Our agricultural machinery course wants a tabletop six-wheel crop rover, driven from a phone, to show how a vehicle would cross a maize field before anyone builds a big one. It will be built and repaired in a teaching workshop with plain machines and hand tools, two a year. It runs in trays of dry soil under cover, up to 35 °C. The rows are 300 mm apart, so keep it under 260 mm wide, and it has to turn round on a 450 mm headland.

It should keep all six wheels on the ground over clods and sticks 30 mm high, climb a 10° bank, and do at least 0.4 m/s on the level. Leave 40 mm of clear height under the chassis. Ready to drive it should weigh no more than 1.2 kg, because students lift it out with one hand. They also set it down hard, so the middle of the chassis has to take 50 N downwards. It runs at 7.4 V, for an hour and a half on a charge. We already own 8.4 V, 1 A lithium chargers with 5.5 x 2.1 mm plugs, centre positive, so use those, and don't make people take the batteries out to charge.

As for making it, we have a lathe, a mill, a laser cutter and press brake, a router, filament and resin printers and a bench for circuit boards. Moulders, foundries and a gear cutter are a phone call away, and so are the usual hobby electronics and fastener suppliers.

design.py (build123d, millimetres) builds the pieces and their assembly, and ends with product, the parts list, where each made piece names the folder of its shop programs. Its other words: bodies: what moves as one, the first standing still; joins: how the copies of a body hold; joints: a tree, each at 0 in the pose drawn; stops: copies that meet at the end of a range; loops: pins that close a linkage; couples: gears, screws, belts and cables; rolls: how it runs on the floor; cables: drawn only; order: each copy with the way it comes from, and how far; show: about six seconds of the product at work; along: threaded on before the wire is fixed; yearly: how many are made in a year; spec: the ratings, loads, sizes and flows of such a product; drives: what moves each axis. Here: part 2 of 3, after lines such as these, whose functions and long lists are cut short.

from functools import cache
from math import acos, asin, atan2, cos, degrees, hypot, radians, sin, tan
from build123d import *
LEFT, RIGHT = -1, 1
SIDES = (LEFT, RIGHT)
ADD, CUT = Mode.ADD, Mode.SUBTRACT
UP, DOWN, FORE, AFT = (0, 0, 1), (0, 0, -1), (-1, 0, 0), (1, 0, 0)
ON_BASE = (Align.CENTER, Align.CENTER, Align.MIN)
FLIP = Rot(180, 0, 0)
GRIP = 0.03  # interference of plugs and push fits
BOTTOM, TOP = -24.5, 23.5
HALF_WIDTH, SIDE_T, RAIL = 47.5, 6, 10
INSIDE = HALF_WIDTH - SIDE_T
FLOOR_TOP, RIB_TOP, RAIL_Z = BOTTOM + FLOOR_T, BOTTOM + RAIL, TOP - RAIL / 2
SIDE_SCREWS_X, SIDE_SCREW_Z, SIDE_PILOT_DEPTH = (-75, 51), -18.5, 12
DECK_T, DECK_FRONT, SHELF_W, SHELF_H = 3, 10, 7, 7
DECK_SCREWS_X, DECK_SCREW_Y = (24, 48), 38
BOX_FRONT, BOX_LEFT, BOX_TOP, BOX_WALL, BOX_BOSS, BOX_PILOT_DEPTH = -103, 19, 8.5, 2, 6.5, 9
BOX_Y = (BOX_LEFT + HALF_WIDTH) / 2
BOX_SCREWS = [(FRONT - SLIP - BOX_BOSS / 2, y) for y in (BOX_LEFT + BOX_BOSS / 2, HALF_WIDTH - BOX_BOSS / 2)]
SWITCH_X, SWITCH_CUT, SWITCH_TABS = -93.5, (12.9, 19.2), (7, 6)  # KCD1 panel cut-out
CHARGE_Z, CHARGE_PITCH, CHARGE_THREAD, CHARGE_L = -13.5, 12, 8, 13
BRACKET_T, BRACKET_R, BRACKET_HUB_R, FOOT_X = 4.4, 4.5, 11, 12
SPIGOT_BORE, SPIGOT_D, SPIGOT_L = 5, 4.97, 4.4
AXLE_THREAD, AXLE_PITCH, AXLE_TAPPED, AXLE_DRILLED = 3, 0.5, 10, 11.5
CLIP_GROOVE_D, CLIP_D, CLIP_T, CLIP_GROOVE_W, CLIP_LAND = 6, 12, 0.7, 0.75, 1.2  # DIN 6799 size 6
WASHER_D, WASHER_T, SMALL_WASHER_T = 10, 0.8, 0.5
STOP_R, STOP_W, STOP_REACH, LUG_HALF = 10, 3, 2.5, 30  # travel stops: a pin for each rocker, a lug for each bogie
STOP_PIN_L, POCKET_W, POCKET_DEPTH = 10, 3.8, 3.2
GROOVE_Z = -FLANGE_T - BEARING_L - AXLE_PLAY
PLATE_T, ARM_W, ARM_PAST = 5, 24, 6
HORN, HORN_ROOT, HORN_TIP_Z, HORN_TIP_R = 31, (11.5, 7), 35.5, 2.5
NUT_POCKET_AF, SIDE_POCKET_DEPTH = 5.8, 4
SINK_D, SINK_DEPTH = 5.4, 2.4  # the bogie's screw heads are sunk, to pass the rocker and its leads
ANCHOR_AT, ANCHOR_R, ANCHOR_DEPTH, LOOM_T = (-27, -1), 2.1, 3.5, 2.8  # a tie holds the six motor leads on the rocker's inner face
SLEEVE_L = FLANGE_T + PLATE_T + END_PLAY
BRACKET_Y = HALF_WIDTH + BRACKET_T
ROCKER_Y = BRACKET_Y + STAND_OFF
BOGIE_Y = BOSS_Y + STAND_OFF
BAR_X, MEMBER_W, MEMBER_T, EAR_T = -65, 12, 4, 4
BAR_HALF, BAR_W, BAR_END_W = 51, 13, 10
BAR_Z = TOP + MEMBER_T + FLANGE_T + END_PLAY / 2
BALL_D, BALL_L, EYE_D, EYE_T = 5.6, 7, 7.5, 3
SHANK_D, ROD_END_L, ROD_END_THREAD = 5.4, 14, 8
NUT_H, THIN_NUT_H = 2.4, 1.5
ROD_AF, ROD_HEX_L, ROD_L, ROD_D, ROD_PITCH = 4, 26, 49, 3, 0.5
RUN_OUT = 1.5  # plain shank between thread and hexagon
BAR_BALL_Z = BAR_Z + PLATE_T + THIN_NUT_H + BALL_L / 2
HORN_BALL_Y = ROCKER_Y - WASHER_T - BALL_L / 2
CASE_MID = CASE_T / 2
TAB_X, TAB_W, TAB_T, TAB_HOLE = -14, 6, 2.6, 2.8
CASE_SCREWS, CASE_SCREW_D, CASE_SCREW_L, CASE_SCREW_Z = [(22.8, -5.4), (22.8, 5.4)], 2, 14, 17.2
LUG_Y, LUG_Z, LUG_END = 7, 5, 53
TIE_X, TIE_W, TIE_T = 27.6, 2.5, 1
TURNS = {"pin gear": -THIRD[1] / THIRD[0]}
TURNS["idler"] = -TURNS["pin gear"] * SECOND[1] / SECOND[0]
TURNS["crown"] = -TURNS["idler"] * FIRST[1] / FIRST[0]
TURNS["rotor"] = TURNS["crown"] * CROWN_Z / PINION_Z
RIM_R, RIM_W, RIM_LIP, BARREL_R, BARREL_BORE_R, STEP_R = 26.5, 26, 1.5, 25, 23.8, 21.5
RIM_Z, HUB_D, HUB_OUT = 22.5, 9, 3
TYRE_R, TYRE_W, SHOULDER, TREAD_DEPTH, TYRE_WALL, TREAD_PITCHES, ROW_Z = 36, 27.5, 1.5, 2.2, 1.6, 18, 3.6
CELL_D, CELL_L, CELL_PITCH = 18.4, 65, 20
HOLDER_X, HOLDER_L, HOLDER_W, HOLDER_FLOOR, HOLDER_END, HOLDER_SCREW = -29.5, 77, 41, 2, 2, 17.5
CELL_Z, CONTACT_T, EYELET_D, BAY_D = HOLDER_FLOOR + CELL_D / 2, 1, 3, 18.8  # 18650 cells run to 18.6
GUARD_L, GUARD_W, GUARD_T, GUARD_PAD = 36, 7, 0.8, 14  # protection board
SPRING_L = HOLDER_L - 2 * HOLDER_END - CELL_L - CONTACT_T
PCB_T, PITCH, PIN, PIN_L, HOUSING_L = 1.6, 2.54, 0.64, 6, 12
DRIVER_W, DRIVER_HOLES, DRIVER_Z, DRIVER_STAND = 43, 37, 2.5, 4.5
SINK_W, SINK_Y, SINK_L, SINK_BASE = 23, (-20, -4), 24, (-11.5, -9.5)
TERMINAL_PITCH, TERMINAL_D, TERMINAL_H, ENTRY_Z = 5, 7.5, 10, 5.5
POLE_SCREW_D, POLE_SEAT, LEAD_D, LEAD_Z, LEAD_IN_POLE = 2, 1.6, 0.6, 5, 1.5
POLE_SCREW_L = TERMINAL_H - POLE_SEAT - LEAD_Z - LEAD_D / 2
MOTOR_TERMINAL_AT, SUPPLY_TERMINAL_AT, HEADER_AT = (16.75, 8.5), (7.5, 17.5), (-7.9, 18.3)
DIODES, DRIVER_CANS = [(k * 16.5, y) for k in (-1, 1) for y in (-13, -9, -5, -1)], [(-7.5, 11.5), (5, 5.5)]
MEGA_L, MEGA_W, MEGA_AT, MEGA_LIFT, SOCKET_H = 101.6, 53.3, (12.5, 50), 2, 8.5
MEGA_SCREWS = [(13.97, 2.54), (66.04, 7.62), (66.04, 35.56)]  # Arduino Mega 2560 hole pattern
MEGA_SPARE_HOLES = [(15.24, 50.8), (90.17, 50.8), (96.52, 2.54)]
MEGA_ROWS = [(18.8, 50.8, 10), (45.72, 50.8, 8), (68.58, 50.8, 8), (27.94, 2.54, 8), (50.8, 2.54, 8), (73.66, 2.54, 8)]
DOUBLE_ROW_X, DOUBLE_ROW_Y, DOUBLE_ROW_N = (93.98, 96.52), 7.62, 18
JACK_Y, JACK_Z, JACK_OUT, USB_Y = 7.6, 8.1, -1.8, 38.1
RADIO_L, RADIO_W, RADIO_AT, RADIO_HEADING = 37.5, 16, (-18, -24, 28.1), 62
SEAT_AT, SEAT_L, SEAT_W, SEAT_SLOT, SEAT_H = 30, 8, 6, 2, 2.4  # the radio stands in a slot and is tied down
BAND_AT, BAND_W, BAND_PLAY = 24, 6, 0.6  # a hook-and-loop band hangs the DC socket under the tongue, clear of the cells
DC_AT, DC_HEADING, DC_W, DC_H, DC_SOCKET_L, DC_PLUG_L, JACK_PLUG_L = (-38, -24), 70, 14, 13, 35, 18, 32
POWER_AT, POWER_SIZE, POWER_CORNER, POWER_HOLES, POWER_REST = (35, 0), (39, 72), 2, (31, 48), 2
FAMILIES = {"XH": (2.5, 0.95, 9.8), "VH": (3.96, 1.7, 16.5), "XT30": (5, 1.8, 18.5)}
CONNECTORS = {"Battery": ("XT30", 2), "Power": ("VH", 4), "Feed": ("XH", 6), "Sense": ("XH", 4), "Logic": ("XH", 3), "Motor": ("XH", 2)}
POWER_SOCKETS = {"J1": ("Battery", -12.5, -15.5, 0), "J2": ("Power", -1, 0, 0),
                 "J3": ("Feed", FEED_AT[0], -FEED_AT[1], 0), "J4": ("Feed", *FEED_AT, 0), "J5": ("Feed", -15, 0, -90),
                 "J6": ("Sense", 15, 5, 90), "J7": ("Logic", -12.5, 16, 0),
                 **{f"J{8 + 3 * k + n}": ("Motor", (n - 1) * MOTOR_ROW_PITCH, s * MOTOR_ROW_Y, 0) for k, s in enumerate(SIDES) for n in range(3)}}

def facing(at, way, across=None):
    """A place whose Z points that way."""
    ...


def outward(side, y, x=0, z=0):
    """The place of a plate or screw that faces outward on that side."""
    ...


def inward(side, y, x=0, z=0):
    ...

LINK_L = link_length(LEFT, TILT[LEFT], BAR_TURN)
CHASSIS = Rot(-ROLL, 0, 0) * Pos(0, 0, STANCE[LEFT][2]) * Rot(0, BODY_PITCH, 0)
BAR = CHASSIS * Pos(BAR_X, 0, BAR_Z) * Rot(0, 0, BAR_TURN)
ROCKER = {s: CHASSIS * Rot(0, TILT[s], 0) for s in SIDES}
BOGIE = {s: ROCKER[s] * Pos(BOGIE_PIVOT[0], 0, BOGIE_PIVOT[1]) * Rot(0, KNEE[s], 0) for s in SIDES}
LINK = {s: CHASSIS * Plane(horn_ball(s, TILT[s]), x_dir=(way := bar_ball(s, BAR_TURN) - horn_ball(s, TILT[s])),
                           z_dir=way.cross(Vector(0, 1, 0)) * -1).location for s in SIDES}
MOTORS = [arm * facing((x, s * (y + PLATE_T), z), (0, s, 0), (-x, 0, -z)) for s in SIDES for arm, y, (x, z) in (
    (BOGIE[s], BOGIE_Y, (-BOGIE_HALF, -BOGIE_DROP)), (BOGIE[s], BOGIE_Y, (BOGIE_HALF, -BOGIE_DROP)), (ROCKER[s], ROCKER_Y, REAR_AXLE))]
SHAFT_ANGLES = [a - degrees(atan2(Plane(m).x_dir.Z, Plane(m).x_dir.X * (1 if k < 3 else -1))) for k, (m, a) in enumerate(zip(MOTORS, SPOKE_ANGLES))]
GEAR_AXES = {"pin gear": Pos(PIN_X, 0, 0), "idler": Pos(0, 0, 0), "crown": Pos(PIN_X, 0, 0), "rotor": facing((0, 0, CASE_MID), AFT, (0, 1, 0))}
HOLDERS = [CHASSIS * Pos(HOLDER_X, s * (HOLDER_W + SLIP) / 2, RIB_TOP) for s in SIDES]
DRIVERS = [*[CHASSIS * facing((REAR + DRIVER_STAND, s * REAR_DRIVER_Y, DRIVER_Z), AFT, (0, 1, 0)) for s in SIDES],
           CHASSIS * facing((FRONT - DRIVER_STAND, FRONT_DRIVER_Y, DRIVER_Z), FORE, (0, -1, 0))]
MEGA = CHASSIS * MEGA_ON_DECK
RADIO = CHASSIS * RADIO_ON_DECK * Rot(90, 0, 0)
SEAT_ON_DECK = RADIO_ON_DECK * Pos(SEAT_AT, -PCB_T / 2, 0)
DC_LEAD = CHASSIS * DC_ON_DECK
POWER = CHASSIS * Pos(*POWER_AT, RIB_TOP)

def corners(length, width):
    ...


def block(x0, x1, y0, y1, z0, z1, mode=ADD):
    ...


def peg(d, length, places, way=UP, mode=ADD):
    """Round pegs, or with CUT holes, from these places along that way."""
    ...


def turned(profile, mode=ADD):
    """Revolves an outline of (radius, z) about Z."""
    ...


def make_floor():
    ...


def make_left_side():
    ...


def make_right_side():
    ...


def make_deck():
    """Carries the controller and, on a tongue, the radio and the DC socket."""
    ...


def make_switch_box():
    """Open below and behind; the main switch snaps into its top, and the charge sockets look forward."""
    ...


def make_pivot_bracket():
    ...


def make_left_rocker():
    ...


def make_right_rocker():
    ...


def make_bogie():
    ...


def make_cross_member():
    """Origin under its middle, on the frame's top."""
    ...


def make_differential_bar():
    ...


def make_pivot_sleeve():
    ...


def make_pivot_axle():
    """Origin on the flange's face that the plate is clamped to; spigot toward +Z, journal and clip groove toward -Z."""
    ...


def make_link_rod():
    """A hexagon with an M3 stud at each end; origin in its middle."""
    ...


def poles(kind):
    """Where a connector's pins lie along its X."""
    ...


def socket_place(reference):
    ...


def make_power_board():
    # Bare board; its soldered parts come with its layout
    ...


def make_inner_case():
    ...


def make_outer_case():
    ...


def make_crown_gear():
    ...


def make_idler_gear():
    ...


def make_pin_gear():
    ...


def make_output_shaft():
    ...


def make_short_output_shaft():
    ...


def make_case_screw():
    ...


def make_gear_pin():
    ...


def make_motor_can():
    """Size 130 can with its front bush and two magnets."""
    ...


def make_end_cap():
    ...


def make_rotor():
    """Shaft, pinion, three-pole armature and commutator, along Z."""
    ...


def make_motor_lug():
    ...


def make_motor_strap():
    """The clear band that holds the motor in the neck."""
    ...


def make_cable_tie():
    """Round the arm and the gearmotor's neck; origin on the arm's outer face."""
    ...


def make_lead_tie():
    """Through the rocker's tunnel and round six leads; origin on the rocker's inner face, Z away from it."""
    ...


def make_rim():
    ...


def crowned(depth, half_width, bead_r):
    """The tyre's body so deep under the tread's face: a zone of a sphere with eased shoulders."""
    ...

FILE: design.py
def make_tyre():
    """Two staggered rows of dimpled crosses between two rows of forked shoulder lugs."""
    cross = [(0.7, -2.2), (0.7, -3.2), (2.6, -3.2), (2.6, -1.2), (3.9, -1.2), (3.9, 1.2), (2.6, 1.2), (2.6, 3.1), (1.3, 3.1), (1.3, 5.2)]
    fork = [(1.4, 6.6), (1.4, 9.2), (3.7, 9.2), (3.7, 15), (1.3, 15), (1.3, 11.2)]
    whole = lambda half, k, dz: [(u, RIM_W / 2 + k * (v + dz)) for u, v in (*half, *[(-u, v) for u, v in half[::-1]])][::k]
    step = 360 / TREAD_PITCHES
    with BuildPart() as blocks:
        for k in (-1, 1):
            with BuildSketch(Plane.YZ.offset(TYRE_R - 3.4), mode=Mode.PRIVATE) as row:
                Polygon(*whole(cross, k, ROW_Z), align=None)
                with Locations((0, RIM_W / 2 + k * ROW_Z)):
                    Circle(1, mode=CUT)
            extrude(row.sketch.rotate(Axis.Z, k * step / 4), 6)
            with BuildSketch(Plane.YZ.offset(TYRE_R - 5.6), mode=Mode.PRIVATE) as row:
                Polygon(*whole(fork, k, 0), align=None)
            extrude(row.sketch.rotate(Axis.Z, -k * step / 4), 6)
        add(crowned(0, TYRE_W / 2, RIM_R), mode=Mode.INTERSECT)
    with BuildPart() as carcass:
        add(crowned(TREAD_DEPTH, TYRE_W / 2 - 0.6, RIM_R))
        turned([(BARREL_R, RIM_LIP), (RIM_R + 1, RIM_LIP), (RIM_R + 1, RIM_W - RIM_LIP), (BARREL_R, RIM_W - RIM_LIP)])
        bead, roof = RIM_LIP + TYRE_WALL, TYRE_R - 6
        turned([(BARREL_R - 1, bead), (roof - 1, bead), (roof, bead + 1), (roof, RIM_W - bead - 1), (roof - 1, RIM_W - bead), (BARREL_R - 1, RIM_W - bead)], CUT)
    return carcass.part.fuse(*[lug.rotate(Axis.Z, k * step) for lug in blocks.solids() for k in range(TREAD_PITCHES)])


# ---------------------------------------------------------------- rod ends and fasteners (bought)

def make_rod_end():
    """M3 female rod end; origin at the ball, shank along +X."""
    with BuildPart() as end:
        Cylinder(EYE_D / 2, EYE_T)
        chamfer(end.edges().filter_by(GeomType.CIRCLE), 0.4)
        with Locations(facing((2.4, 0, 0), AFT)):
            Cone(1.5, SHANK_D / 2, 3.4, align=ON_BASE)
        peg(SHANK_D, ROD_END_L - 5.8, [(5.8, 0, 0)], AFT)
        peg(ROD_D, ROD_END_THREAD, [(ROD_END_L, 0, 0)], FORE, CUT)
        Sphere(BALL_D / 2 + 0.03, mode=CUT)
    return end.part


def make_rod_end_ball():
    with BuildPart() as ball:
        Sphere(BALL_D / 2)
        Cylinder(2, BALL_L)
        Hole(1.53)
    return ball.part


def cross_recess(d, z):
    with BuildSketch(Plane.XY.offset(z)) as cross:
        Rectangle(d, 0.22 * d)
        Rectangle(0.22 * d, d)
    extrude(cross.sketch, -0.4 * d, mode=CUT)


def pan_head(head_d, head_h):
    r = head_d / 2
    return [(r, 0), (r, 0.45 * head_h), (0.85 * r, 0.78 * head_h), (0.57 * r, head_h), (0, head_h)]


def make_pan_screw(d, length):
    """ISO 7045."""
    head = {2.5: (5, 2.1), 3: (5.6, 2.4)}[d]
    with BuildPart() as screw:
        turned([(0, -length), (0.38 * d, -length), (d / 2, 0.12 * d - length), (d / 2, 0), *pan_head(*head)])
        cross_recess(d, head[1])
    return screw.part


def make_tapping_screw(d, length):
    with BuildPart() as screw:
        turned([(0, -length), (0.1 * d, -length), (d / 2, 0.8 * d - length), (d / 2, 0), *pan_head(1.9 * d, 0.83 * d)])
        cross_recess(d, 0.83 * d)
    return screw.part


def make_sunk_tapping_screw(d, length):
    with BuildPart() as screw:
        turned([(0, -length), (0.1, -length), (d / 2, 1.2 * d - length), (d / 2, -d / 2), (d, 0), (0, 0)])
        cross_recess(d, 0)
    return screw.part


def make_sunk_screw(length):
    """ISO 10642 M3."""
    with BuildPart() as screw:
        turned([(0, -length), (1.2, -length), (1.5, 0.3 - length), (1.5, -1.86), (3.36, 0), (0, 0)])
        with BuildSketch():
            RegularPolygon(1, 6, major_radius=False)
        extrude(amount=-1.3, mode=CUT)
    return screw.part


def make_nut(d, af, height, collar=0.0):
    with BuildPart() as nut:
        with BuildSketch():
            RegularPolygon(af / 2, 6, major_radius=False)
        extrude(amount=height)
        turned([(0, 0), (af / 2, 0), (0.58 * af, 0.33), (0.58 * af, height - 0.33), (af / 2, height), (0, height)], Mode.INTERSECT)
        if collar:
            turned([(0, height), (0.47 * af, height), (0.47 * af, height + collar - 0.4), (0.4 * af, height + collar), (0, height + collar)])
        Hole(d / 2)
    return nut.part


def make_washer(d, thickness):
    with BuildPart() as washer:
        Cylinder(d / 2, thickness, align=ON_BASE)
        Hole(1.6)
    return washer.part


def make_clip():
    """DIN 6799, open toward +X."""
    with BuildPart() as clip:
        Cylinder(CLIP_D / 2, CLIP_T, align=ON_BASE)
        Hole(CLIP_GROOVE_D / 2)
        block(0, CLIP_D, -0.44 * CLIP_GROOVE_D, 0.44 * CLIP_GROOVE_D, 0, CLIP_T, CUT)
    return clip.part


def make_stop_pin():
    """ISO 2338."""
    with BuildPart() as pin:
        Cylinder(STOP_W / 2, STOP_PIN_L, align=ON_BASE)
        chamfer(pin.edges().filter_by(GeomType.CIRCLE), 0.3)
    return pin.part


# ---------------------------------------------------------------- supply (bought)

def make_cell():
    r = CELL_D / 2
    with BuildPart() as cell:
        turned([(0, 0), (r - 0.4, 0), (r, 0.5), (r, CELL_L - 1.7), (r - 0.4, CELL_L - 1.2), (3.3, CELL_L - 1.2), (3.3, CELL_L), (0, CELL_L)])
    return cell.part


def make_cell_holder():
    x, y, room = HOLDER_L / 2, HOLDER_W / 2, HOLDER_L / 2 - HOLDER_END
    with BuildPart() as holder:
        block(-x, x, -y, y, 0, CELL_Z - 1)
        for k in (-1, 1):
            block(k * room, k * x, -y, y, 0, CELL_Z + 7)
            block(-17, -5, k * (y - 2.4), k * y, 0, CELL_Z + 4.3)  # clips
        peg(BAY_D, 2 * room, [(-room, k * CELL_PITCH / 2, HOLDER_FLOOR + BAY_D / 2) for k in (-1, 1)], AFT, CUT)
        block(-room, room, -CELL_PITCH / 2, CELL_PITCH / 2, HOLDER_FLOOR, CELL_Z, CUT)
        peg(EYELET_D - GRIP, HOLDER_L, [(-x, k * CELL_PITCH / 2, CELL_Z) for k in (-1, 1)], AFT, CUT)
        peg(3.1, HOLDER_FLOOR, [(k * HOLDER_SCREW, 0, 0) for k in (-1, 1)], UP, CUT)
    return holder.part


def make_protection_board():
    """2S protection circuit, soldered to the eyelets at one end of its holder."""
    with BuildPart() as board:
        block(-GUARD_T, 0, -GUARD_L / 2, GUARD_L / 2, -GUARD_W / 2, GUARD_W / 2)
        with Locations(*[(-GUARD_T, y, 0) for y in (-8, 0, 8)]):
            Box(1, 3, 4.4, align=(Align.MAX, Align.CENTER, Align.CENTER))
    return board.part


def make_holder_spring():
    with BuildPart() as spring:
        turned([(0, 0), (5, 0), (2.8, SPRING_L), (2, SPRING_L), (4.1, 0.4), (0, 0.4)])
        peg(EYELET_D, HOLDER_END, [(0, 0, 0)], DOWN)
    return spring.part


def make_holder_contact():
    with BuildPart() as contact:
        Cylinder(3, CONTACT_T, align=ON_BASE)
        peg(EYELET_D, HOLDER_END, [(0, 0, CONTACT_T)])
    return contact.part


def make_switch():
    with BuildPart() as switch:
        block(-10.5, 10.5, -7.5, 7.5, 0, 2)
        block(-9.5, 9.5, -6.35, 6.35, -11, 0)
        for k in (-1, 1):  # snap wings, which spring out under the panel
            block(k * 7.7, k * 9.5, -3, 3, -9, 0, CUT)
            with BuildSketch(Plane.XZ):
                Polygon(*[(k * x, z) for x, z in ((8.7, -9), (9.5, -9), (10.1, -BOX_WALL), (9.5, -BOX_WALL), (9.5, -0.5), (8.7, -0.5))][::k], align=None)
            extrude(amount=2.5, both=True)
        with BuildSketch(Plane.XZ):
            Polygon((-8.3, 2), (8.3, 2), (8.3, 5.1), (-8.3, 3.1), align=None)
        extrude(amount=5, both=True)
        with Locations(*[(x, y, -17.1) for x, y in corners(*SWITCH_TABS)]):
            Box(0.8, 3.7, 6.1, align=ON_BASE)
    return switch.part


def make_charge_socket():
    """5.5 x 2.1 panel socket; origin on the panel's face."""
    with BuildPart() as socket:
        turned([(0, -CHARGE_L), (3.25, -CHARGE_L), (3.25, -8), (CHARGE_THREAD / 2, -8), (CHARGE_THREAD / 2, 0), (5, 0), (5, 2), (2.85, 2), (2.85, -7.8),
                (1.05, -7.8), (1.05, 0), (0, 0)])
    return socket.part


def make_socket(kind):
    """A connector's half on the power board; origin on the board's top, between its pins."""
    family, end = CONNECTORS[kind][0], poles(kind)[-1]
    pins = [(x, 0, -3.4) for x in poles(kind)]
    with BuildPart() as socket:
        if family == "XH":
            block(-end - 2.45, end + 2.45, -3.4, 2.35, 0, 7)
            block(-end - 1.65, end + 1.65, -2.6, 1.55, 1.5, 7, CUT)
            peg(0.85, 3.4, pins)
        elif family == "VH":
            block(-end - 1.95, end + 1.95, -4.8, 2, 0, 3.2)
            block(-end - 0.7, end + 0.7, 2, 3.7, 0, 9.4)
            peg(1.6, 14, pins)
        else:
            extrude(keyed_section(0, 0), 10.7)
            extrude(keyed_section(0.6, 4.7), 6, mode=CUT)
            peg(1.6, 3.4, pins)
    return socket.part


def keyed_section(inset, z):
    """The XT30's outline, round at one end and square at the other."""
    with BuildSketch(Plane.XY.offset(z)) as section:
        Rectangle(10.2 - 2 * inset, 5.2 - 2 * inset)
        fillet(section.vertices().group_by(Axis.X)[0], 2.2 - inset)
    return section.sketch


def make_plug(kind):
    family, end = CONNECTORS[kind][0], poles(kind)[-1]
    top = FAMILIES[family][2]
    with BuildPart() as plug:
        if family == "XH":
            block(-end - 1.65 - GRIP / 2, end + 1.65 + GRIP / 2, -2.6 - GRIP / 2, 1.55 + GRIP / 2, 1.5, top)
        elif family == "VH":
            block(-end - 1.95, end + 1.95, -4.6, 2, 3.2, top)
            peg(1.6 - GRIP, 8, [(x, 0, 3.2) for x in poles(kind)], UP, CUT)
        else:
            extrude(keyed_section(0.6 - GRIP / 2, 4.7), 6)
            extrude(keyed_section(0, 10.7), top - 10.7)
    return plug.part


def make_dc_terminal():
    """The green screw end of the DC socket; origin under its wire end."""
    with BuildPart() as terminal:
        block(0, 12, -5.2, 5.2, 1, DC_H - 1)
        peg(3, 4, [(0, k * 2.5, DC_H / 2 - 1) for k in (-1, 1)], AFT, CUT)
        peg(3.4, 1.5, [(4, k * 2.5, DC_H - 1) for k in (-1, 1)], DOWN, CUT)
    return terminal.part


def make_dc_socket():
    with BuildPart() as socket:
        block(8, DC_SOCKET_L - 2, -DC_W / 2, DC_W / 2, 0, DC_H)
        fillet(socket.edges().filter_by(Axis.X), 2)
        for x in range(17, DC_SOCKET_L - 6, 2):
            block(x, x + 1, -DC_W / 2, DC_W / 2, DC_H - 0.6, DC_H, CUT)
        block(8, 12, GRIP / 2 - 5.2, 5.2 - GRIP / 2, 1, DC_H - 1, CUT)
        peg(11, 2, [(DC_SOCKET_L - 2, 0, DC_H / 2)], AFT)
        peg(5.5 - GRIP, 10, [(DC_SOCKET_L, 0, DC_H / 2)], FORE, CUT)
    return socket.part


def tied_round(half, width):
    """A band of that width along X round a symmetric outline, given by its half as (y, z)."""
    with BuildSketch(Plane.YZ) as band:
        inside = Polygon(*half, *[(-y, z) for y, z in half[::-1]], align=None)
        offset(amount=TIE_T)
        add(inside, mode=CUT)
    extrude(band.sketch, width / 2, both=True)


def make_socket_band():
    with BuildPart() as band:
        tied_round([(DC_W / 2, 0), (DC_W / 2, DC_H + DECK_T)], BAND_W)
    return band.part


def make_radio_tie():
    under = TOP - DECK_T - RADIO_AT[2]
    with BuildPart() as tie:
        tied_round([(SEAT_W / 2, under), (SEAT_W / 2, SEAT_H), (PCB_T / 2, RADIO_W)], TIE_W)
        block(-2.2, 2.2, -2.2, 2.2, under - 4, under)
    return tie.part


def make_barrel_plug(length):
    """5.5 x 2.1 DC plug; origin at its shoulder, barrel toward -Z."""
    with BuildPart() as plug:
        grip = length - 8
        ribs = [p for z in range(grip, length, 2) for r in [4.2 - (z - grip) / 5] for p in ((r - 0.8, z), (r - 0.8, z + 0.8), (r, z + 0.8), (r, z + 2))]
        turned([(1.05, -9.5), (2.75, -9.5), (2.75, 0), (4.5, 0), (4.5, grip), *ribs, (0, length), (0, -1), (1.05, -1)])
    return plug.part


# ---------------------------------------------------------------- electronics (bought)

def pin_row(count, at):
    return [(at[0] + (k - (count - 1) / 2) * PITCH, at[1]) for k in range(count)]


def square_pins(places, z0, z1, mode=ADD):
    size = PIN if mode == ADD else PIN - GRIP
    with Locations(*[(x, y, min(z0, z1)) for x, y in places]):
        Box(size, size, abs(z1 - z0), align=ON_BASE, mode=mode)


def solder_tails(places):
    with Locations(*[facing((x, y, 0), DOWN) for x, y in places]):
        Cone(0.8, 0.3, 1.1, align=ON_BASE)


def make_driver_board():
    """L298N module; origin in the middle of its back, heat sink toward -Y."""
    with BuildPart() as board:
        with BuildSketch():
            RectangleRounded(DRIVER_W, DRIVER_W, 1)
            with Locations(*corners(DRIVER_HOLES, DRIVER_HOLES)):
                Circle(1.55, mode=CUT)
        extrude(amount=PCB_T)
    return board.part


def make_driver_sink():
    with BuildPart() as sink:
        block(-SINK_W / 2, SINK_W / 2, *SINK_BASE, PCB_T, PCB_T + SINK_L)
        for k in range(6):
            x = -SINK_W / 2 + k * (SINK_W - 1.2) / 5
            block(x, x + 1.2, SINK_Y[0], SINK_Y[1] if k in (0, 5) else SINK_BASE[0], PCB_T, PCB_T + SINK_L)
    return sink.part


def make_driver_chips():
    """The L298's body, the regulator, eight diodes and the logic header."""
    with BuildPart() as chips:
        block(-10, 10, SINK_BASE[1], SINK_BASE[1] + 4.5, 6, 16.7)
        block(-11, -4.5, 1, 6.5, PCB_T, PCB_T + 2.3)
        with Locations(*[(x, y, PCB_T) for x, y in DIODES]):
            Box(4.5, 2.6, 2.1, align=ON_BASE)
        with Locations((*HEADER_AT, PCB_T)):
            Box(6 * PITCH, PITCH, PITCH, align=ON_BASE)
        square_pins(pin_row(6, HEADER_AT), PCB_T, PCB_T + PITCH + PIN_L)
    return chips.part


def terminal_poles():
    """Each screw terminal of a driver, with its wire entry toward +Y."""
    x, y = MOTOR_TERMINAL_AT
    blocks = [(Pos(-x, y, PCB_T) * Rot(0, 0, 90), 2), (Pos(x, y, PCB_T) * Rot(0, 0, -90), 2), (Pos(*SUPPLY_TERMINAL_AT, PCB_T), 3)]
    return [place * Pos((k - (n - 1) / 2) * TERMINAL_PITCH, 0, 0) for place, n in blocks for k in range(n)]


def make_driver_terminals():
    half = TERMINAL_D / 2
    with BuildPart() as pole:
        with BuildSketch(Plane.YZ):
            Polygon((-half, 0), (half, 0), (half, TERMINAL_H - 3), (half - 1.3, TERMINAL_H), (1.3 - half, TERMINAL_H), (-half, TERMINAL_H - 3), align=None)
        extrude(amount=TERMINAL_PITCH / 2, both=True)
        block(-1.6, 1.6, half - 1.5, half, ENTRY_Z - PCB_T - 1.8, ENTRY_Z - PCB_T + 1.8, CUT)
        peg(3.6, POLE_SEAT + 0.3, [(0, 0, TERMINAL_H)], DOWN, CUT)
        peg(POLE_SCREW_D, TERMINAL_H - LEAD_Z, [(0, 0, LEAD_Z)], UP, CUT)
        peg(LEAD_D, LEAD_IN_POLE + half, [(0, half, LEAD_Z)], (0, -1, 0), CUT)
    with BuildPart() as terminals:
        add([pole.part.moved(place) for place in terminal_poles()])
    return terminals.part


def can_capacitor(d, height):
    """An aluminium can with its rolled groove."""
    r = d / 2
    with BuildPart(mode=Mode.PRIVATE) as can:
        turned([(0, 0), (r, 0), (r, 1.2), (r - 0.4, 1.7), (r, 2.2), (r, height - 0.4), (r - 0.4, height), (0, height)])
    return can.part


def make_driver_metal():
    """The L298's tab, screw and legs, two can capacitors, the diodes' leads, and the terminals' cages and solder tails."""
    with BuildPart() as head:
        turned([(0, 0), *pan_head(5.2, 2)])
        cross_recess(3, 2)
    with BuildPart() as metal:
        block(-7, 7, SINK_BASE[1], SINK_BASE[1] + 1.5, 16.7, 23.5)
        add(head.part.moved(facing((0, SINK_BASE[1] + 1.5, 20.2), (0, 1, 0))))
        with BuildSketch(Plane.YZ) as section:
            Polygon((-6, 6), (-6, 4.4), (-1, 3.4), (-1, PCB_T), (-0.5, PCB_T), (-0.5, 3.8), (-5.5, 4.8), (-5.5, 6), align=None)
        leg = extrude(section.sketch, 0.35, both=True, mode=Mode.PRIVATE)
        add([leg.moved(Pos(x, 0, 0)) for x, _ in pin_row(8, (0, 0))])
        add([can_capacitor(8, 10).moved(Pos(x, y, PCB_T)) for x, y in DRIVER_CANS])
        with Locations(*[(x + k * 2.6, y, PCB_T) for x, y in DIODES for k in (-1, 1)]):
            Box(0.7, 1.5, 1.2, align=ON_BASE)
        solder_tails([tuple(place.position)[:2] for place in terminal_poles()])
        for place in terminal_poles():
            with Locations(place):
                block(-1.6, 1.6, TERMINAL_D / 2 - 1.5, TERMINAL_D / 2 - 0.5, ENTRY_Z - PCB_T - 1.8, ENTRY_Z - PCB_T + 1.8)
                peg(LEAD_D, 1, [(0, TERMINAL_D / 2 - 0.5, LEAD_Z)], (0, -1, 0), CUT)
    return metal.part


def make_terminal_screw():
    with BuildPart() as screw:
        peg(3.4, 1.3, [(0, 0, 0)])
        peg(POLE_SCREW_D, POLE_SCREW_L, [(0, 0, 0)], DOWN)
        block(-1.7, 1.7, -0.3, 0.3, 0.7, 1.3, CUT)
    return screw.part


def make_supply_capacitor():
    """220 uF, its leads in a driver's supply terminal; origin between their tips."""
    lean, straight = Pos(0, 9.5, 1) * Rot(-60, 0, 0), 6.8
    with BuildPart() as capacitor:
        for k in (-1, 1):
            foot, knee = Vector(k * TERMINAL_PITCH / 2, 0, 0), Vector(k * TERMINAL_PITCH / 2, straight, 0)
            top = (lean * Pos(k * 1.25, 0, 0.5)).position
            peg(LEAD_D, straight + 0.2, [foot], (0, 1, 0))
            peg(0.5, (top - knee).length, [knee], top - knee)
        with BuildPart(mode=Mode.PRIVATE) as can:
            turned([(0, 0), (2.9, 0), (3.2, 0.4), (3.2, 1.4), (2.9, 1.9), (3.2, 2.4), (3.2, 10.6), (2.8, 11), (2.2, 11), (2.2, 10.8), (0, 10.8)])
        add(can.part.moved(lean))
    return capacitor.part


def make_female_housing(ways):
    with BuildPart() as housing:
        Box(ways * PITCH, PITCH, HOUSING_L, align=ON_BASE)
        square_pins(pin_row(ways, (0, 0)), 0, PIN_L + 0.5, CUT)
        for x, _ in pin_row(ways, (0, 0)):
            block(x - 0.7, x + 0.7, PITCH / 2 - 0.3, PITCH / 2, 3, 9, CUT)
        with Locations(*[(x, k * PITCH / 2, 0) for x, _ in pin_row(ways - 1, (0, 0)) for k in (-1, 1)]):  # seams between the ways
            Box(0.2, 0.6, HOUSING_L, align=ON_BASE, mode=CUT)
    return housing.part


def make_jumper_plug():
    with BuildPart() as plug:
        Box(PITCH - 0.1, PITCH - 0.1, HOUSING_L, align=ON_BASE)
        block(PITCH / 2 - 0.35, PITCH / 2, -0.7, 0.7, 3, 9, CUT)
        square_pins([(0, 0)], -PIN_L, 0)
    return plug.part


def make_controller_board():
    """Arduino Mega 2560; origin at the corner by the barrel jack."""
    short = MEGA_L - PITCH
    with BuildPart() as board:
        with BuildSketch():
            Polygon((0, 0), (short, 0), (short, 1.3), (MEGA_L, 3.8), (MEGA_L, 38.1), (short, 40.6), (short, MEGA_W - 1.3), (short - 1.3, MEGA_W), (0, MEGA_W), align=None)
            with Locations(*MEGA_SCREWS, *MEGA_SPARE_HOLES):
                Circle(1.6, mode=CUT)
        extrude(amount=PCB_T)
    return board.part


def controller_sockets():
    return [*[(x + k * PITCH, y) for x, y, n in MEGA_ROWS for k in range(n)], *[(x, DOUBLE_ROW_Y + k * PITCH) for x in DOUBLE_ROW_X for k in range(DOUBLE_ROW_N)]]


def make_controller_headers():
    """The black parts: sockets, barrel jack and chips."""
    top = PCB_T + SOCKET_H
    with BuildPart() as headers:
        for x, y, n in MEGA_ROWS:
            block(x - PITCH / 2, x + (n - 0.5) * PITCH, y - PITCH / 2, y + PITCH / 2, PCB_T, top)
        block(DOUBLE_ROW_X[0] - PITCH / 2, DOUBLE_ROW_X[1] + PITCH / 2, DOUBLE_ROW_Y - PITCH / 2, DOUBLE_ROW_Y + (DOUBLE_ROW_N - 0.5) * PITCH, PCB_T, top)
        square_pins(controller_sockets(), top - PIN_L - 0.5, top, CUT)
        block(JACK_OUT, JACK_OUT + 3.5, JACK_Y - 4.5, JACK_Y + 4.5, PCB_T, PCB_T + 11)
        block(JACK_OUT, JACK_OUT + 13, JACK_Y - 4.5, JACK_Y + 4.5, PCB_T, JACK_Z)
        peg(8, 13, [(JACK_OUT, JACK_Y, JACK_Z)], AFT)
        peg(5.5 - GRIP, 10, [(JACK_OUT, JACK_Y, JACK_Z)], AFT, CUT)
        for x, y, length, width, height in ((52, 27, 14, 14, 1.2), (20, 35, 5, 5, 1), (8, 18, 3.5, 6.5, 1.7), (73, 28, 6, 6, 3), (65, 28, 5, 7.6, 2.5)):
            block(x - length / 2, x + length / 2, y - width / 2, y + width / 2, PCB_T, PCB_T + height)
    return headers.part


def make_controller_metal():
    """USB B socket, crystal, two can capacitors and the headers' solder tails."""
    with BuildPart() as metal:
        block(-6.3, 10, USB_Y - 6, USB_Y + 6, PCB_T, PCB_T + 11)
        block(-6.3, 2, USB_Y - 4.2, USB_Y + 4.2, PCB_T + 1.7, PCB_T + 9.4, CUT)
        with BuildSketch(Plane.XY.offset(PCB_T)), Locations((19, 26)):
            SlotOverall(11, 4.5)
        extrude(amount=3.5)
        add([can_capacitor(6.3, 5.5).moved(Pos(x, 9.5, PCB_T)) for x in (19, 26.5)])
        solder_tails(controller_sockets())
    return metal.part


def make_radio_board():
    """HC-05 on its carrier; origin at a corner of its back, pins toward +X."""
    with BuildPart() as board:
        block(0, RADIO_L, 0, RADIO_W, 0, PCB_T)
        block(0, 27, 2.8, RADIO_W - 0.3, PCB_T, PCB_T + 0.8)
    return board.part


def make_radio_chips():
    with BuildPart() as chips:
        block(9, 15, 6, 12, PCB_T + 0.8, PCB_T + 1.8)
        block(17, 25, 6, 12, PCB_T + 0.8, PCB_T + 1.8)
        block(RADIO_L - PITCH, RADIO_L, 0.4, RADIO_W - 0.4, PCB_T, PCB_T + PITCH)
        with Locations(facing((RADIO_L, RADIO_W / 2, PCB_T + PITCH / 2), AFT, (0, 1, 0))):
            square_pins(pin_row(6, (0, 0)), 0, PIN_L)
    return chips.part


def make_radio_sleeve():
    """The clear shrink sleeve that the module is sold in."""
    with BuildPart() as sleeve:
        with BuildSketch(Plane.YZ.offset(5)) as section:
            inside = Polygon((0, 0), (RADIO_W, 0), (RADIO_W, PCB_T + 0.8), (12, PCB_T + 1.8), (6, PCB_T + 1.8), (2.8, PCB_T + 0.8), (0, PCB_T), align=None)
            offset(amount=0.2)
            add(inside, mode=CUT)
        extrude(section.sketch, SEAT_AT - SEAT_L / 2 - 6)
    return sleeve.part


# ---------------------------------------------------------------- places of the small parts

def gear_places(name):
    return [m * GEAR_AXES[name] * Rot(0, 0, a * TURNS[name]) for m, a in zip(MOTORS, SHAFT_ANGLES)]


SHAFTS = [m * Rot(0, 0, a) for m, a in zip(MOTORS, SHAFT_ANGLES)]
WHEELS = [shaft * Pos(0, 0, RIM_Z) for shaft in SHAFTS]
# The four axles, on the inner face of the plate that they are clamped to: left and right rocker, left and right bogie
PIVOTS = [*[ROCKER[s] * outward(s, ROCKER_Y) for s in SIDES], *[BOGIE[s] * outward(s, BOGIE_Y) for s in SIDES]]
CLIPS = [p * Pos(0, 0, GROOVE_Z - CLIP_T) * Rot(0, 0, 180 * (s == LEFT)) for p, s in zip(PIVOTS, 2 * SIDES)]
BAR_PIVOT = CHASSIS * Pos(BAR_X, 0, TOP + MEMBER_T)
BEHIND = [BAR_PIVOT * Pos(0, 0, -MEMBER_T) * FLIP, *[CHASSIS * inward(s, INSIDE, BAR_X, RAIL_Z) for s in SIDES]]
ON_BOGIE = (1, 2, 4, 5)  # gearmotors
SHAFT_COPIES = {n: f"Short output shaft-{ON_BOGIE.index(n) + 1}" if n in ON_BOGIE else f"Output shaft-{n // 3}" for n in range(1, 7)}
HORN_BALLS = [ROCKER[s] * inward(s, HORN_BALL_Y, 0, HORN) for s in SIDES]
BAR_STUDS = [BAR * Pos(0, s * BAR_HALF, 0) for s in SIDES]
BAR_BALLS = [p * Pos(0, 0, BAR_BALL_Z - BAR_Z) for p in BAR_STUDS]
LINK_ENDS = [LINK[s] * end for s in SIDES for end in (Rot(90, 0, 0), Pos(LINK_L, 0, 0) * Rot(0, 0, 180))]
# A cell's place is its minus end; the two of a holder lie head to foot
CELLS = [h * facing((k * (HOLDER_L / 2 - HOLDER_END - SPRING_L), k * CELL_PITCH / 2, CELL_Z), (-k, 0, 0)) for h in HOLDERS for k in (1, -1)]
PROTECTORS = [h * Pos(HOLDER_L / 2, 0, CELL_Z) * Rot(0, 0, 180) for h in HOLDERS]
DRIVER_PLUGS = [d * Pos(*HEADER_AT, PCB_T + PITCH) for d in DRIVERS]
RADIO_PLUG = RADIO * facing((RADIO_L, RADIO_W / 2, PCB_T + PITCH / 2), AFT, (0, 1, 0))
# Controller sockets in use: four inputs and two enables for each driver, then radio, sense and ground
INPUT_PINS = [[(DOUBLE_ROW_X[k % 2], DOUBLE_ROW_Y + row * PITCH) for k, row in enumerate(rows)] for rows in ((9, 10, 11, 11), (13, 14, 16, 16), (6, 6, 7, 7))]
ENABLE_PINS = [[(MEGA_ROWS[1][0] + k * PITCH, MEGA_ROWS[1][1]) for k in pair] for pair in ((5, 4), (3, 2), (1, 0))]
RADIO_PINS = [*[(MEGA_ROWS[3][0] + k * PITCH, MEGA_ROWS[3][1]) for k in (4, 5)], *[(MEGA_ROWS[2][0] + k * PITCH, MEGA_ROWS[2][1]) for k in (5, 4)]]
SENSE_PINS = [(MEGA_ROWS[5][0], MEGA_ROWS[5][1]), (DOUBLE_ROW_X[0], DOUBLE_ROW_Y)]
USED_PINS = [*sum(INPUT_PINS, []), *sum(ENABLE_PINS, []), *RADIO_PINS, *SENSE_PINS]
POWER_TOP = POWER * Pos(0, 0, PCB_T)

SOCKETS = {kind: [POWER_TOP * socket_place(j) for j, (its, *_) in POWER_SOCKETS.items() if its == kind] for kind in CONNECTORS}
DC_PLUG = DC_LEAD * facing((DC_SOCKET_L, 0, DC_H / 2), AFT)
JACK_PLUG = MEGA * facing((JACK_OUT, JACK_Y, JACK_Z), FORE)
SWITCH = CHASSIS * Pos(SWITCH_X, BOX_Y, BOX_TOP) * Rot(0, 0, 90)
CHARGE_SOCKETS = [CHASSIS * facing((BOX_FRONT, BOX_Y + k * CHARGE_PITCH / 2, CHARGE_Z), FORE, UP) for k in (-1, 1)]  # drive pack, logic pack

if __name__ == "__main__":
    bracket, bogie, axle, rod = make_pivot_bracket(), make_bogie(), make_pivot_axle(), make_link_rod()
    clip, stop_pin, lead_tie, short_shaft, m3x10 = make_clip(), make_stop_pin(), make_lead_tie(), make_short_output_shaft(), make_pan_screw(3, 10)
    inner_case, outer_case, gear_pin, can, cap = make_inner_case(), make_outer_case(), make_gear_pin(), make_motor_can(), make_end_cap()
    rotor, crown, idler, pin_gear, shaft = make_rotor(), make_crown_gear(), make_idler_gear(), make_pin_gear(), make_output_shaft()
    lug, strap, tie, rim, tyre = make_motor_lug(), make_motor_strap(), make_cable_tie(), make_rim(), make_tyre()
    rod_end, ball, cell, holder = make_rod_end(), make_rod_end_ball(), make_cell(), make_cell_holder()
    spring, contact, charge_socket, charge_nut = make_holder_spring(), make_holder_contact(), make_charge_socket(), make_nut(CHARGE_THREAD, 10, 2)
    socket, plug = {kind: make_socket(kind) for kind in CONNECTORS}, {kind: make_plug(kind) for kind in CONNECTORS}
    protection, case_screw = make_protection_board(), make_case_screw()
    driver, sink, chips, terminals, metal = make_driver_board(), make_driver_sink(), make_driver_chips(), make_driver_terminals(), make_driver_metal()
    capacitor, driver_plug, jumper, pole_screw = make_supply_capacitor(), make_female_housing(6), make_jumper_plug(), make_terminal_screw()
    m3x16, m3x20, m25x20, stud, top_screw = make_pan_screw(3, 16), make_pan_screw(3, 20), make_pan_screw(2.5, 20), make_sunk_screw(22), make_sunk_screw(12)
    side_screw, foot_screw, deck_screw = make_sunk_tapping_screw(3, 16), make_sunk_tapping_screw(3, 20), make_sunk_tapping_screw(2.5, 10)
    board_screw, mega_screw, box_screw = make_tapping_screw(2.9, 9.5), make_tapping_screw(2.2, 6.5), make_sunk_tapping_screw(2.5, 12)
    lock_nut, tab_nut, nut, thin_nut = make_nut(3, 5.5, NUT_H, 1.6), make_nut(2.5, 5, 2, 0.75), make_nut(3, 5.5, NUT_H), make_nut(3, 5.5, THIN_NUT_H)
    washer, small_washer = make_washer(WASHER_D, WASHER_T), make_washer(7, SMALL_WASHER_T)
    ears = [CHASSIS * outward(s, HALF_WIDTH + EAR_T, BAR_X, RAIL_Z) for s in SIDES]
    on_pivots = [*[p * Pos(0, 0, PLATE_T) for p in PIVOTS], BAR_PIVOT * Pos(0, 0, SLEEVE_L)]
    assembly = Compound(children=[
        CHASSIS * make_floor(),  # Floor-1
        CHASSIS * outward(LEFT, INSIDE) * make_left_side(),  # Left side-1
        CHASSIS * outward(RIGHT, INSIDE) * make_right_side(),  # Right side-1
        CHASSIS * make_deck(),  # Deck-1
        CHASSIS * make_switch_box(),  # Switch box-1
        *[CHASSIS * outward(s, HALF_WIDTH) * bracket for s in SIDES],  # Pivot bracket
        CHASSIS * Pos(BAR_X, 0, TOP) * make_cross_member(),  # Cross member-1
        BAR * make_differential_bar(),  # Differential bar-1
        ROCKER[LEFT] * outward(LEFT, ROCKER_Y) * make_left_rocker(),  # Left rocker-1
        ROCKER[RIGHT] * outward(RIGHT, ROCKER_Y) * make_right_rocker(),  # Right rocker-1
        *[BOGIE[s] * outward(s, BOGIE_Y) * bogie for s in SIDES],  # Bogie
        BAR_PIVOT * make_pivot_sleeve(),  # Pivot sleeve-1
        *[p * axle for p in PIVOTS],  # Pivot axle
        *[p * clip for p in CLIPS],  # Pivot clip
        *[CHASSIS * inward(s, ROCKER_Y + STOP_REACH, 0, STOP_R) * stop_pin for s in SIDES],  # Stop pin
        *[ROCKER[s] * inward(s, ROCKER_Y, *ANCHOR_AT) * Rot(0, 0, 180 * (s == RIGHT)) * lead_tie for s in SIDES],  # Lead tie
        *[LINK[s] * facing((LINK_L / 2, 0, 0), AFT, UP) * rod for s in SIDES],  # Link rod
        *[p * rod_end for p in LINK_ENDS],  # Rod end
        *[p * ball for pair in zip(HORN_BALLS, BAR_BALLS) for p in pair],  # Rod end ball
        *[p * facing((ROD_END_L, 0, 0), AFT, UP) * nut for p in LINK_ENDS],  # Nut
        *[m * inner_case for m in MOTORS],  # Inner gear case
        *[m * outer_case for m in MOTORS],  # Outer gear case
        *[m * Pos(x, y, CASE_SCREW_Z) * case_screw for m in MOTORS for x, y in CASE_SCREWS],  # Case screw
        *[m * gear_pin for m in MOTORS],  # Gear pin
        *[m * can for m in MOTORS],  # Motor can
        *[m * cap for m in MOTORS],  # Motor end cap
        *[m * Pos(0, k * LUG_Y, 0) * lug for m in MOTORS for k in (-1, 1)],  # Motor lug
        *[m * strap for m in MOTORS],  # Motor strap
        *[p * rotor for p in gear_places("rotor")],  # Motor rotor
        *[p * crown for p in gear_places("crown")],  # Crown gear
        *[p * idler for p in gear_places("idler")],  # Idler gear
        *[p * pin_gear for p in gear_places("pin gear")],  # Pin gear
        *[p * shaft for n, p in enumerate(SHAFTS, 1) if n not in ON_BOGIE],  # Output shaft
        *[p * short_shaft for n, p in enumerate(SHAFTS, 1) if n in ON_BOGIE],  # Short output shaft
        *[p * rim for p in WHEELS],  # Rim
        *[p * tyre for p in WHEELS],  # Tyre
        *[m * Pos(TIE_X, 0, 0) * Rot(0, 0, 180 * (Plane(m).y_dir.Z > 0)) * tie for m in MOTORS],  # Cable tie
        *[m * Pos(TAB_X, 0, SINK_DEPTH * (n in ON_BOGIE) - PLATE_T) * FLIP * m25x20 for n, m in enumerate(MOTORS, 1)],  # Motor screw
        *[m * Pos(TAB_X, 0, CASE_MID + TAB_T / 2) * Rot(0, 0, 90) * tab_nut for m in MOTORS],  # Motor nut
        *[p * washer for p in (*on_pivots, *ears, *[b * Pos(0, 0, -BALL_L / 2 - WASHER_T) for b in HORN_BALLS])],  # Large washer
        *[p * Pos(0, 0, WASHER_T) * m3x10 for p in on_pivots[:4]],  # Pivot screw
        *[p * Pos(0, 0, WASHER_T) * m3x16 for p in ears],  # Short screw
        *[p * m3x20 for p in (on_pivots[4] * Pos(0, 0, WASHER_T), *[ROCKER[s] * outward(s, ROCKER_Y + PLATE_T, 0, HORN) for s in SIDES])],  # Long screw
        *[p * FLIP * stud for p in BAR_STUDS],  # Bar stud
        *[p * Pos(0, 0, PLATE_T) * thin_nut for p in BAR_STUDS],  # Stud nut
        *[p * small_washer for p in BEHIND],  # Small washer
        *[p * Pos(0, 0, SMALL_WASHER_T) * lock_nut for p in BEHIND],  # Lock nut
        *[p * Pos(0, 0, BALL_L / 2) * lock_nut for p in (*HORN_BALLS, *BAR_BALLS)],  # Lock nut
        *[CHASSIS * inward(s, INSIDE + SIDE_POCKET_DEPTH, 0, RAIL_Z) * lock_nut for s in SIDES],  # Lock nut
        *[CHASSIS * outward(s, HALF_WIDTH, x, SIDE_SCREW_Z) * side_screw for s in SIDES for x in SIDE_SCREWS_X],  # Side screw
        *[CHASSIS * Pos(x, y, BOTTOM) * FLIP * box_screw for x, y in BOX_SCREWS],  # Box screw
        *[CHASSIS * outward(s, BRACKET_Y, x, SIDE_SCREW_Z) * foot_screw for s in SIDES for x in (-FOOT_X, FOOT_X)],  # Foot screw
        *[CHASSIS * outward(s, BRACKET_Y, 0, RAIL_Z) * top_screw for s in SIDES],  # Bracket screw
        *[CHASSIS * Pos(x, s * DECK_SCREW_Y, TOP) * deck_screw for s in SIDES for x in DECK_SCREWS_X],  # Deck screw
        *[h * holder for h in HOLDERS],  # Cell holder
        *[p * protection for p in PROTECTORS],  # Protection board
        *[c * Pos(0, 0, -SPRING_L) * spring for c in CELLS],  # Holder spring
        *[c * Pos(0, 0, CELL_L) * contact for c in CELLS],  # Holder contact
        *[c * cell for c in CELLS[:2]],  # Drive cell
        *[c * cell for c in CELLS[2:]],  # Logic cell
        *[h * Pos(k * HOLDER_SCREW, 0, HOLDER_FLOOR) * board_screw for h in HOLDERS for k in (-1, 1)],  # Board screw
        *[POWER_TOP * Pos(x, y, 0) * board_screw for x, y in corners(*POWER_HOLES)],  # Board screw
        *[d * Pos(x, y, PCB_T) * board_screw for d in DRIVERS for x, y in corners(DRIVER_HOLES, DRIVER_HOLES)],  # Board screw
        SWITCH * make_switch(),  # Main switch-1
        *[p * charge_socket for p in CHARGE_SOCKETS],  # Charge socket
        *[p * Pos(0, 0, -BOX_WALL) * FLIP * charge_nut for p in CHARGE_SOCKETS],  # Charge socket nut
        POWER * make_power_board(),  # Power board-1
        *[p * socket["Battery"] for p in SOCKETS["Battery"]],  # Battery socket
        *[p * plug["Battery"] for p in SOCKETS["Battery"]],  # Battery plug
        *[p * socket["Power"] for p in SOCKETS["Power"]],  # Power socket
        *[p * plug["Power"] for p in SOCKETS["Power"]],  # Power plug
        *[p * socket["Feed"] for p in SOCKETS["Feed"]],  # Feed socket
        *[p * plug["Feed"] for p in SOCKETS["Feed"]],  # Feed plug
        *[p * socket["Sense"] for p in SOCKETS["Sense"]],  # Sense socket
        *[p * plug["Sense"] for p in SOCKETS["Sense"]],  # Sense plug
        *[p * socket["Logic"] for p in SOCKETS["Logic"]],  # Logic socket
        *[p * plug["Logic"] for p in SOCKETS["Logic"]],  # Logic plug
        *[p * socket["Motor"] for p in SOCKETS["Motor"]],  # Motor socket
        *[p * plug["Motor"] for p in SOCKETS["Motor"]],  # Motor plug
        *[d * driver for d in DRIVERS],  # Driver board
        *[d * sink for d in DRIVERS],  # Driver heat sink
        *[d * chips for d in DRIVERS],  # Driver chips
        *[d * terminals for d in DRIVERS],  # Driver terminals
        *[d * metal for d in DRIVERS],  # Driver contacts
        *[d * pole * Pos(0, 0, TERMINAL_H - POLE_SEAT) * pole_screw for d in DRIVERS for pole in terminal_poles()],  # Terminal screw
        *[d * Pos(SUPPLY_TERMINAL_AT[0] + TERMINAL_PITCH / 2, SUPPLY_TERMINAL_AT[1] - LEAD_IN_POLE, PCB_T + LEAD_Z) * capacitor for d in DRIVERS],  # Supply capacitor
        *[p * driver_plug for p in DRIVER_PLUGS],  # Driver plug
        MEGA * make_controller_board(),  # Controller board-1
        MEGA * make_controller_headers(),  # Controller headers-1
        MEGA * make_controller_metal(),  # Controller USB socket-1
        *[MEGA * Pos(x, y, PCB_T) * mega_screw for x, y in MEGA_SCREWS],  # Controller screw
        *[MEGA * Pos(x, y, PCB_T + SOCKET_H) * jumper for x, y in USED_PINS],  # Jumper plug
        RADIO * make_radio_board(),  # Radio board-1
        RADIO * make_radio_chips(),  # Radio chips-1
        RADIO * make_radio_sleeve(),  # Radio sleeve-1
        RADIO_PLUG * make_female_housing(4),  # Radio plug-1
        CHASSIS * SEAT_ON_DECK * make_radio_tie(),  # Radio tie-1
        DC_LEAD * Pos(BAND_AT, 0, 0) * make_socket_band(),  # Socket band-1
        DC_LEAD * make_dc_terminal(),  # DC terminal-1
        DC_LEAD * make_dc_socket(),  # DC socket-1
        DC_PLUG * make_barrel_plug(DC_PLUG_L),  # DC plug-1
        JACK_PLUG * make_barrel_plug(JACK_PLUG_L),  # Controller plug-1
    ])

GEARMOTOR = "TT gearmotor: size 130 motor 3-6 V 1.2 A stall with 48:1 gearbox"
WHEEL = "TT wheel: 53 mm five-spoke rim with 72 x 27 block-tread tyre"
DRIVER = "L298N dual motor driver module 5-35 V, 2 A a channel"
CONTROLLER = "Arduino Mega 2560 R3 controller board 7-12 V"
HOLDER = "protected cell holder for 2 x 18650 in series, with 8 A protection and balancing circuit and leads"
BLACK, WHITE, YELLOW, RED = "#1b1b1d plastic", "#ece9e2 plastic", "#f5cb0c plastic", "#c8201e plastic"


def printed(folder, finish, material="PLA"):
    return {"folder": folder, "material": material, "finish": finish}


def bought(name, material, finish, grams, **more):
    return {"bought": name, "material": material, "finish": finish, "grams": grams, **more}


def thread(male, d, pitch, start, end):
    return {"male": male, "d": d, "pitch": pitch, "from": start, "to": end}


PIECES = {
    "Floor": printed("floor", "#dcdad6 plastic", "PETG"),  # carries the warm drivers
    "Left side": printed("left_side", "#dcdad6 plastic"),
    "Right side": printed("right_side", "#dcdad6 plastic"),
    "Deck": printed("deck", BLACK),
    "Switch box": printed("switch_box", BLACK),
    "Pivot bracket": printed("pivot_bracket", WHITE),
    "Cross member": printed("cross_member", RED),
    "Differential bar": printed("differential_bar", RED),
    "Left rocker": printed("left_rocker", WHITE, "PETG"),  # the arms carry the warm gearmotors
    "Right rocker": printed("right_rocker", WHITE, "PETG"),
    "Bogie": printed("bogie", WHITE, "PETG"),
    "Pivot sleeve": {"folder": "pivot_sleeve", "material": "brass C360", "finish": "brass"},
    "Pivot axle": {"folder": "pivot_axle", "material": "brass C360", "finish": "brass",
                   "threads": [thread(False, AXLE_THREAD, AXLE_PITCH, [0, 0, SPIGOT_L], [0, 0, SPIGOT_L - AXLE_TAPPED])]},
    "Link rod": {"folder": "link_rod", "material": "stainless steel 303", "finish": "stainless steel",
                 "threads": [thread(True, ROD_D, ROD_PITCH, [0, 0, k * ROD_L / 2], [0, 0, k * (ROD_HEX_L / 2 + RUN_OUT)]) for k in (-1, 1)]},
    "Power board": {"folder": "power_board", "material": "FR4", "finish": BLACK},
    "Rod end": bought("ball rod end M3 female, red anodised", "aluminium 6061-T6", "#b81a1a paint", 0.7,
                      threads=[thread(False, ROD_D, ROD_PITCH, [ROD_END_L, 0, 0], [ROD_END_L - ROD_END_THREAD, 0, 0])]),
    "Rod end ball": bought("ball rod end M3 female, red anodised", "bearing steel 100Cr6", "chrome", 0.6),
    "Inner gear case": bought(GEARMOTOR, "ABS", YELLOW, 4, threads=[thread(False, CASE_SCREW_D, 0.4, [x, y, CASE_MID + TAB_T / 2], [x, y, CASE_SCREW_Z - CASE_SCREW_L - 1]) for x, y in CASE_SCREWS]),
    "Outer gear case": bought(GEARMOTOR, "ABS", YELLOW, 3.3),
    "Case screw": bought(GEARMOTOR, "mild steel S235", "zinc steel", 0.4, threads=[thread(True, CASE_SCREW_D, 0.4, [0, 0, 0], [0, 0, -CASE_SCREW_L])]),
    "Gear pin": bought(GEARMOTOR, "steel C45", "steel", 0.4),
    "Motor can": bought(GEARMOTOR, "steel DC01", "zinc steel", 9.5),
    "Motor end cap": bought(GEARMOTOR, "PA6", BLACK, 1.2),
    "Motor lug": bought(GEARMOTOR, "brass C260", "brass", 0.017),
    "Motor strap": bought(GEARMOTOR, "PVC", "#b9bfc4 plastic", 0.5),
    "Motor rotor": bought(GEARMOTOR, "steel C45", "steel", 6.5),
    "Crown gear": bought(GEARMOTOR, "acetal (POM)", WHITE, 0.5),
    "Idler gear": bought(GEARMOTOR, "acetal (POM)", WHITE, 1.1),
    "Pin gear": bought(GEARMOTOR, "acetal (POM)", WHITE, 0.6),
    "Output shaft": bought(GEARMOTOR, "acetal (POM)", WHITE, 1.5),
    "Short output shaft": bought(GEARMOTOR, "acetal (POM)", WHITE, 1.4),
    "Rim": bought(WHEEL, "ABS", YELLOW, 12),
    "Tyre": bought(WHEEL, "rubber NR", "black rubber", 24),
    "Cable tie": bought("cable tie 2.5 x 150, for bundles to 35", "PA6", "#e6e2d4 plastic", 0.3, flexible=True),  # its loop is 87 round: a bundle of 28
    "Lead tie": bought("cable tie 2.5 x 100", "PA6", BLACK, 0.12, flexible=True),
    "Pivot clip": {"bought": "DIN6799 6"},
    "Pivot screw": {"bought": "ISO7045 M3x10"},  # set with thread locker
    "Stop pin": {"bought": "ISO2338 3x10"},
    "Nut": {"bought": "ISO4032 M3"},
    "Motor screw": {"bought": "ISO7045 M2.5x20"},
    "Motor nut": {"bought": "ISO10511 M2.5"},
    "Large washer": bought("large washer M3, 3.2 x 10 x 0.8", "stainless steel 304", "stainless steel", 0.45),
    "Small washer": {"bought": "ISO7089 M3"},
    "Short screw": {"bought": "ISO7045 M3x16"},
    "Long screw": {"bought": "ISO7045 M3x20"},
    "Bar stud": {"bought": "ISO10642 M3x22", "finish": "zinc steel"},
    "Bracket screw": {"bought": "ISO10642 M3x12", "finish": "zinc steel"},
    "Stud nut": {"bought": "ISO4035 M3"},
    "Lock nut": {"bought": "ISO10511 M3"},
    "Side screw": {"bought": "WOOD 3x16"},
    "Foot screw": {"bought": "WOOD 3x20"},
    "Box screw": {"bought": "WOOD 2.5x12"},
    "Deck screw": {"bought": "WOOD 2.5x10"},
    "Board screw": {"bought": "TAPPING 2.9x9.5"},
    "Controller screw": {"bought": "TAPPING 2.2x6.5"},
    "Cell holder": bought(HOLDER, "PP", BLACK, 13),
    "Protection board": bought(HOLDER, "FR4", "#1d5c36 plastic", 0.7),
    "Holder spring": bought(HOLDER, "spring steel", "nickel", 0.4),
    "Holder contact": bought(HOLDER, "brass C260", "nickel", 0.2),
    "Drive cell": {"bought": "CELL 18650", "finish": "#e583bd plastic", "grams": 45},
    "Logic cell": {"bought": "CELL 18650", "finish": "#86c060 plastic", "grams": 45},
    "Main switch": bought("KCD1 two-pole rocker switch 21 x 15, 10 A", "PA6", BLACK, 4.5),
    "Charge socket": {"bought": "JACK 5.5x2.1"},
    "Charge socket nut": bought("panel nut M8 x 1, 10 across flats", "brass C360", "nickel", 0.6, threads=[thread(False, CHARGE_THREAD, 1, [0, 0, 0], [0, 0, 2])]),
    "Battery socket": bought("XT30UPB-M board connector 15 A", "PA6", BLACK, 0.9),
    "Battery plug": bought("XT30U-F plug 15 A", "PA6", BLACK, 0.9),
    "Power socket": bought("JST B4P-VH header 10 A", "PA6", WHITE, 1.1),
    "Power plug": bought("JST VHR-4N plug 10 A", "PA6", WHITE, 1.7),
    **{f"{kind} socket": bought(f"JST B{ways}B-XH-A header 3 A", "PA6", WHITE, 0.11 * ways) for kind, (family, ways) in CONNECTORS.items() if family == "XH"},
    **{f"{kind} plug": bought(f"JST XHP-{ways} plug 3 A", "PA6", WHITE, 0.1 * ways) for kind, (family, ways) in CONNECTORS.items() if family == "XH"},
    "Driver board": bought(DRIVER, "FR4", "#a5161c paint", 6),
    "Driver heat sink": bought(DRIVER, "aluminium 6063-T6", "#232325 paint", 8),
    "Driver chips": bought(DRIVER, "PBT-GF30", BLACK, 4),
    "Driver terminals": bought(DRIVER, "PA6", "#1c78c4 plastic", 3, threads=[
        thread(False, POLE_SCREW_D, 0.4, *[list((pole * Pos(0, 0, z)).position) for z in (TERMINAL_H - POLE_SEAT - 0.3, LEAD_Z)]) for pole in terminal_poles()]),
    "Terminal screw": bought(DRIVER, "mild steel S235", "nickel", 0.15, threads=[thread(True, POLE_SCREW_D, 0.4, [0, 0, 0], [0, 0, -POLE_SCREW_L])]),
    "Driver contacts": bought(DRIVER, "brass C260", "nickel", 5),
    "Supply capacitor": bought("electrolytic capacitor 220 uF 16 V", "aluminium 1050-H14", "#202028 plastic", 0.5),
    "Driver plug": bought("jumper wire plug, 6-way female, 2.54 pitch", "PA6", BLACK, 0.8),
    "Controller board": bought(CONTROLLER, "FR4", "#12505c paint", 17),
    "Controller headers": bought(CONTROLLER, "PBT-GF30", BLACK, 13),
    "Controller USB socket": bought(CONTROLLER, "brass C260", "nickel", 6),
    "Jumper plug": bought("jumper wire plug, 1-way male, 2.54 pitch", "PA6", BLACK, 0.15),
    "Radio board": bought("HC-05 Bluetooth module 3.6-6 V 30 mA", "FR4", "#17407e paint", 2.6),
    "Radio chips": bought("HC-05 Bluetooth module 3.6-6 V 30 mA", "PBT-GF30", BLACK, 0.9),
    "Radio sleeve": bought("HC-05 Bluetooth module 3.6-6 V 30 mA", "PVC", "clear", 0.2),
    "Radio plug": bought("jumper wire plug, 4-way female, 2.54 pitch", "PA6", BLACK, 0.5),
    "Radio tie": bought("cable tie 2.5 x 100", "PA6", BLACK, 0.2, flexible=True),
    "Socket band": bought("hook-and-loop cable tie 6 x 100", "PA6", BLACK, 0.3, flexible=True),
    "DC terminal": bought("DC socket 5.5 x 2.1 with screw terminal, 2 A", "PA6", "#2f9c7c plastic", 2),
    "DC socket": bought("DC socket 5.5 x 2.1 with screw terminal, 2 A", "PVC", BLACK, 4),
    "DC plug": bought("short moulded DC barrel plug 5.5 x 2.1, 2 A", "PVC", BLACK, 2.5),
    "Controller plug": bought("DC barrel plug 5.5 x 2.1, 2 A", "PVC", BLACK, 4),
}

NAME = {LEFT: "left", RIGHT: "right"}
WHEEL_NAMES = [f"{NAME[s]} {place}" for s in SIDES for place in ("front", "middle", "rear")]
CARRIERS = [f"{NAME[s]} {arm}" for s in SIDES for arm in ("bogie", "bogie", "rocker")]
GEAR_PIECES = {"pin gear": "Pin gear", "idler": "Idler gear", "crown": "Crown gear", "rotor": "Motor rotor"}


def copies(piece, *numbers):
    return [f"{piece}-{n}" for n in numbers]


def point(place, *at):
    return list((place * Pos(*at)).position) if at else list(place.position)


def heading(place, way=UP):
    return list((place * Pos(*way)).position - place.position)
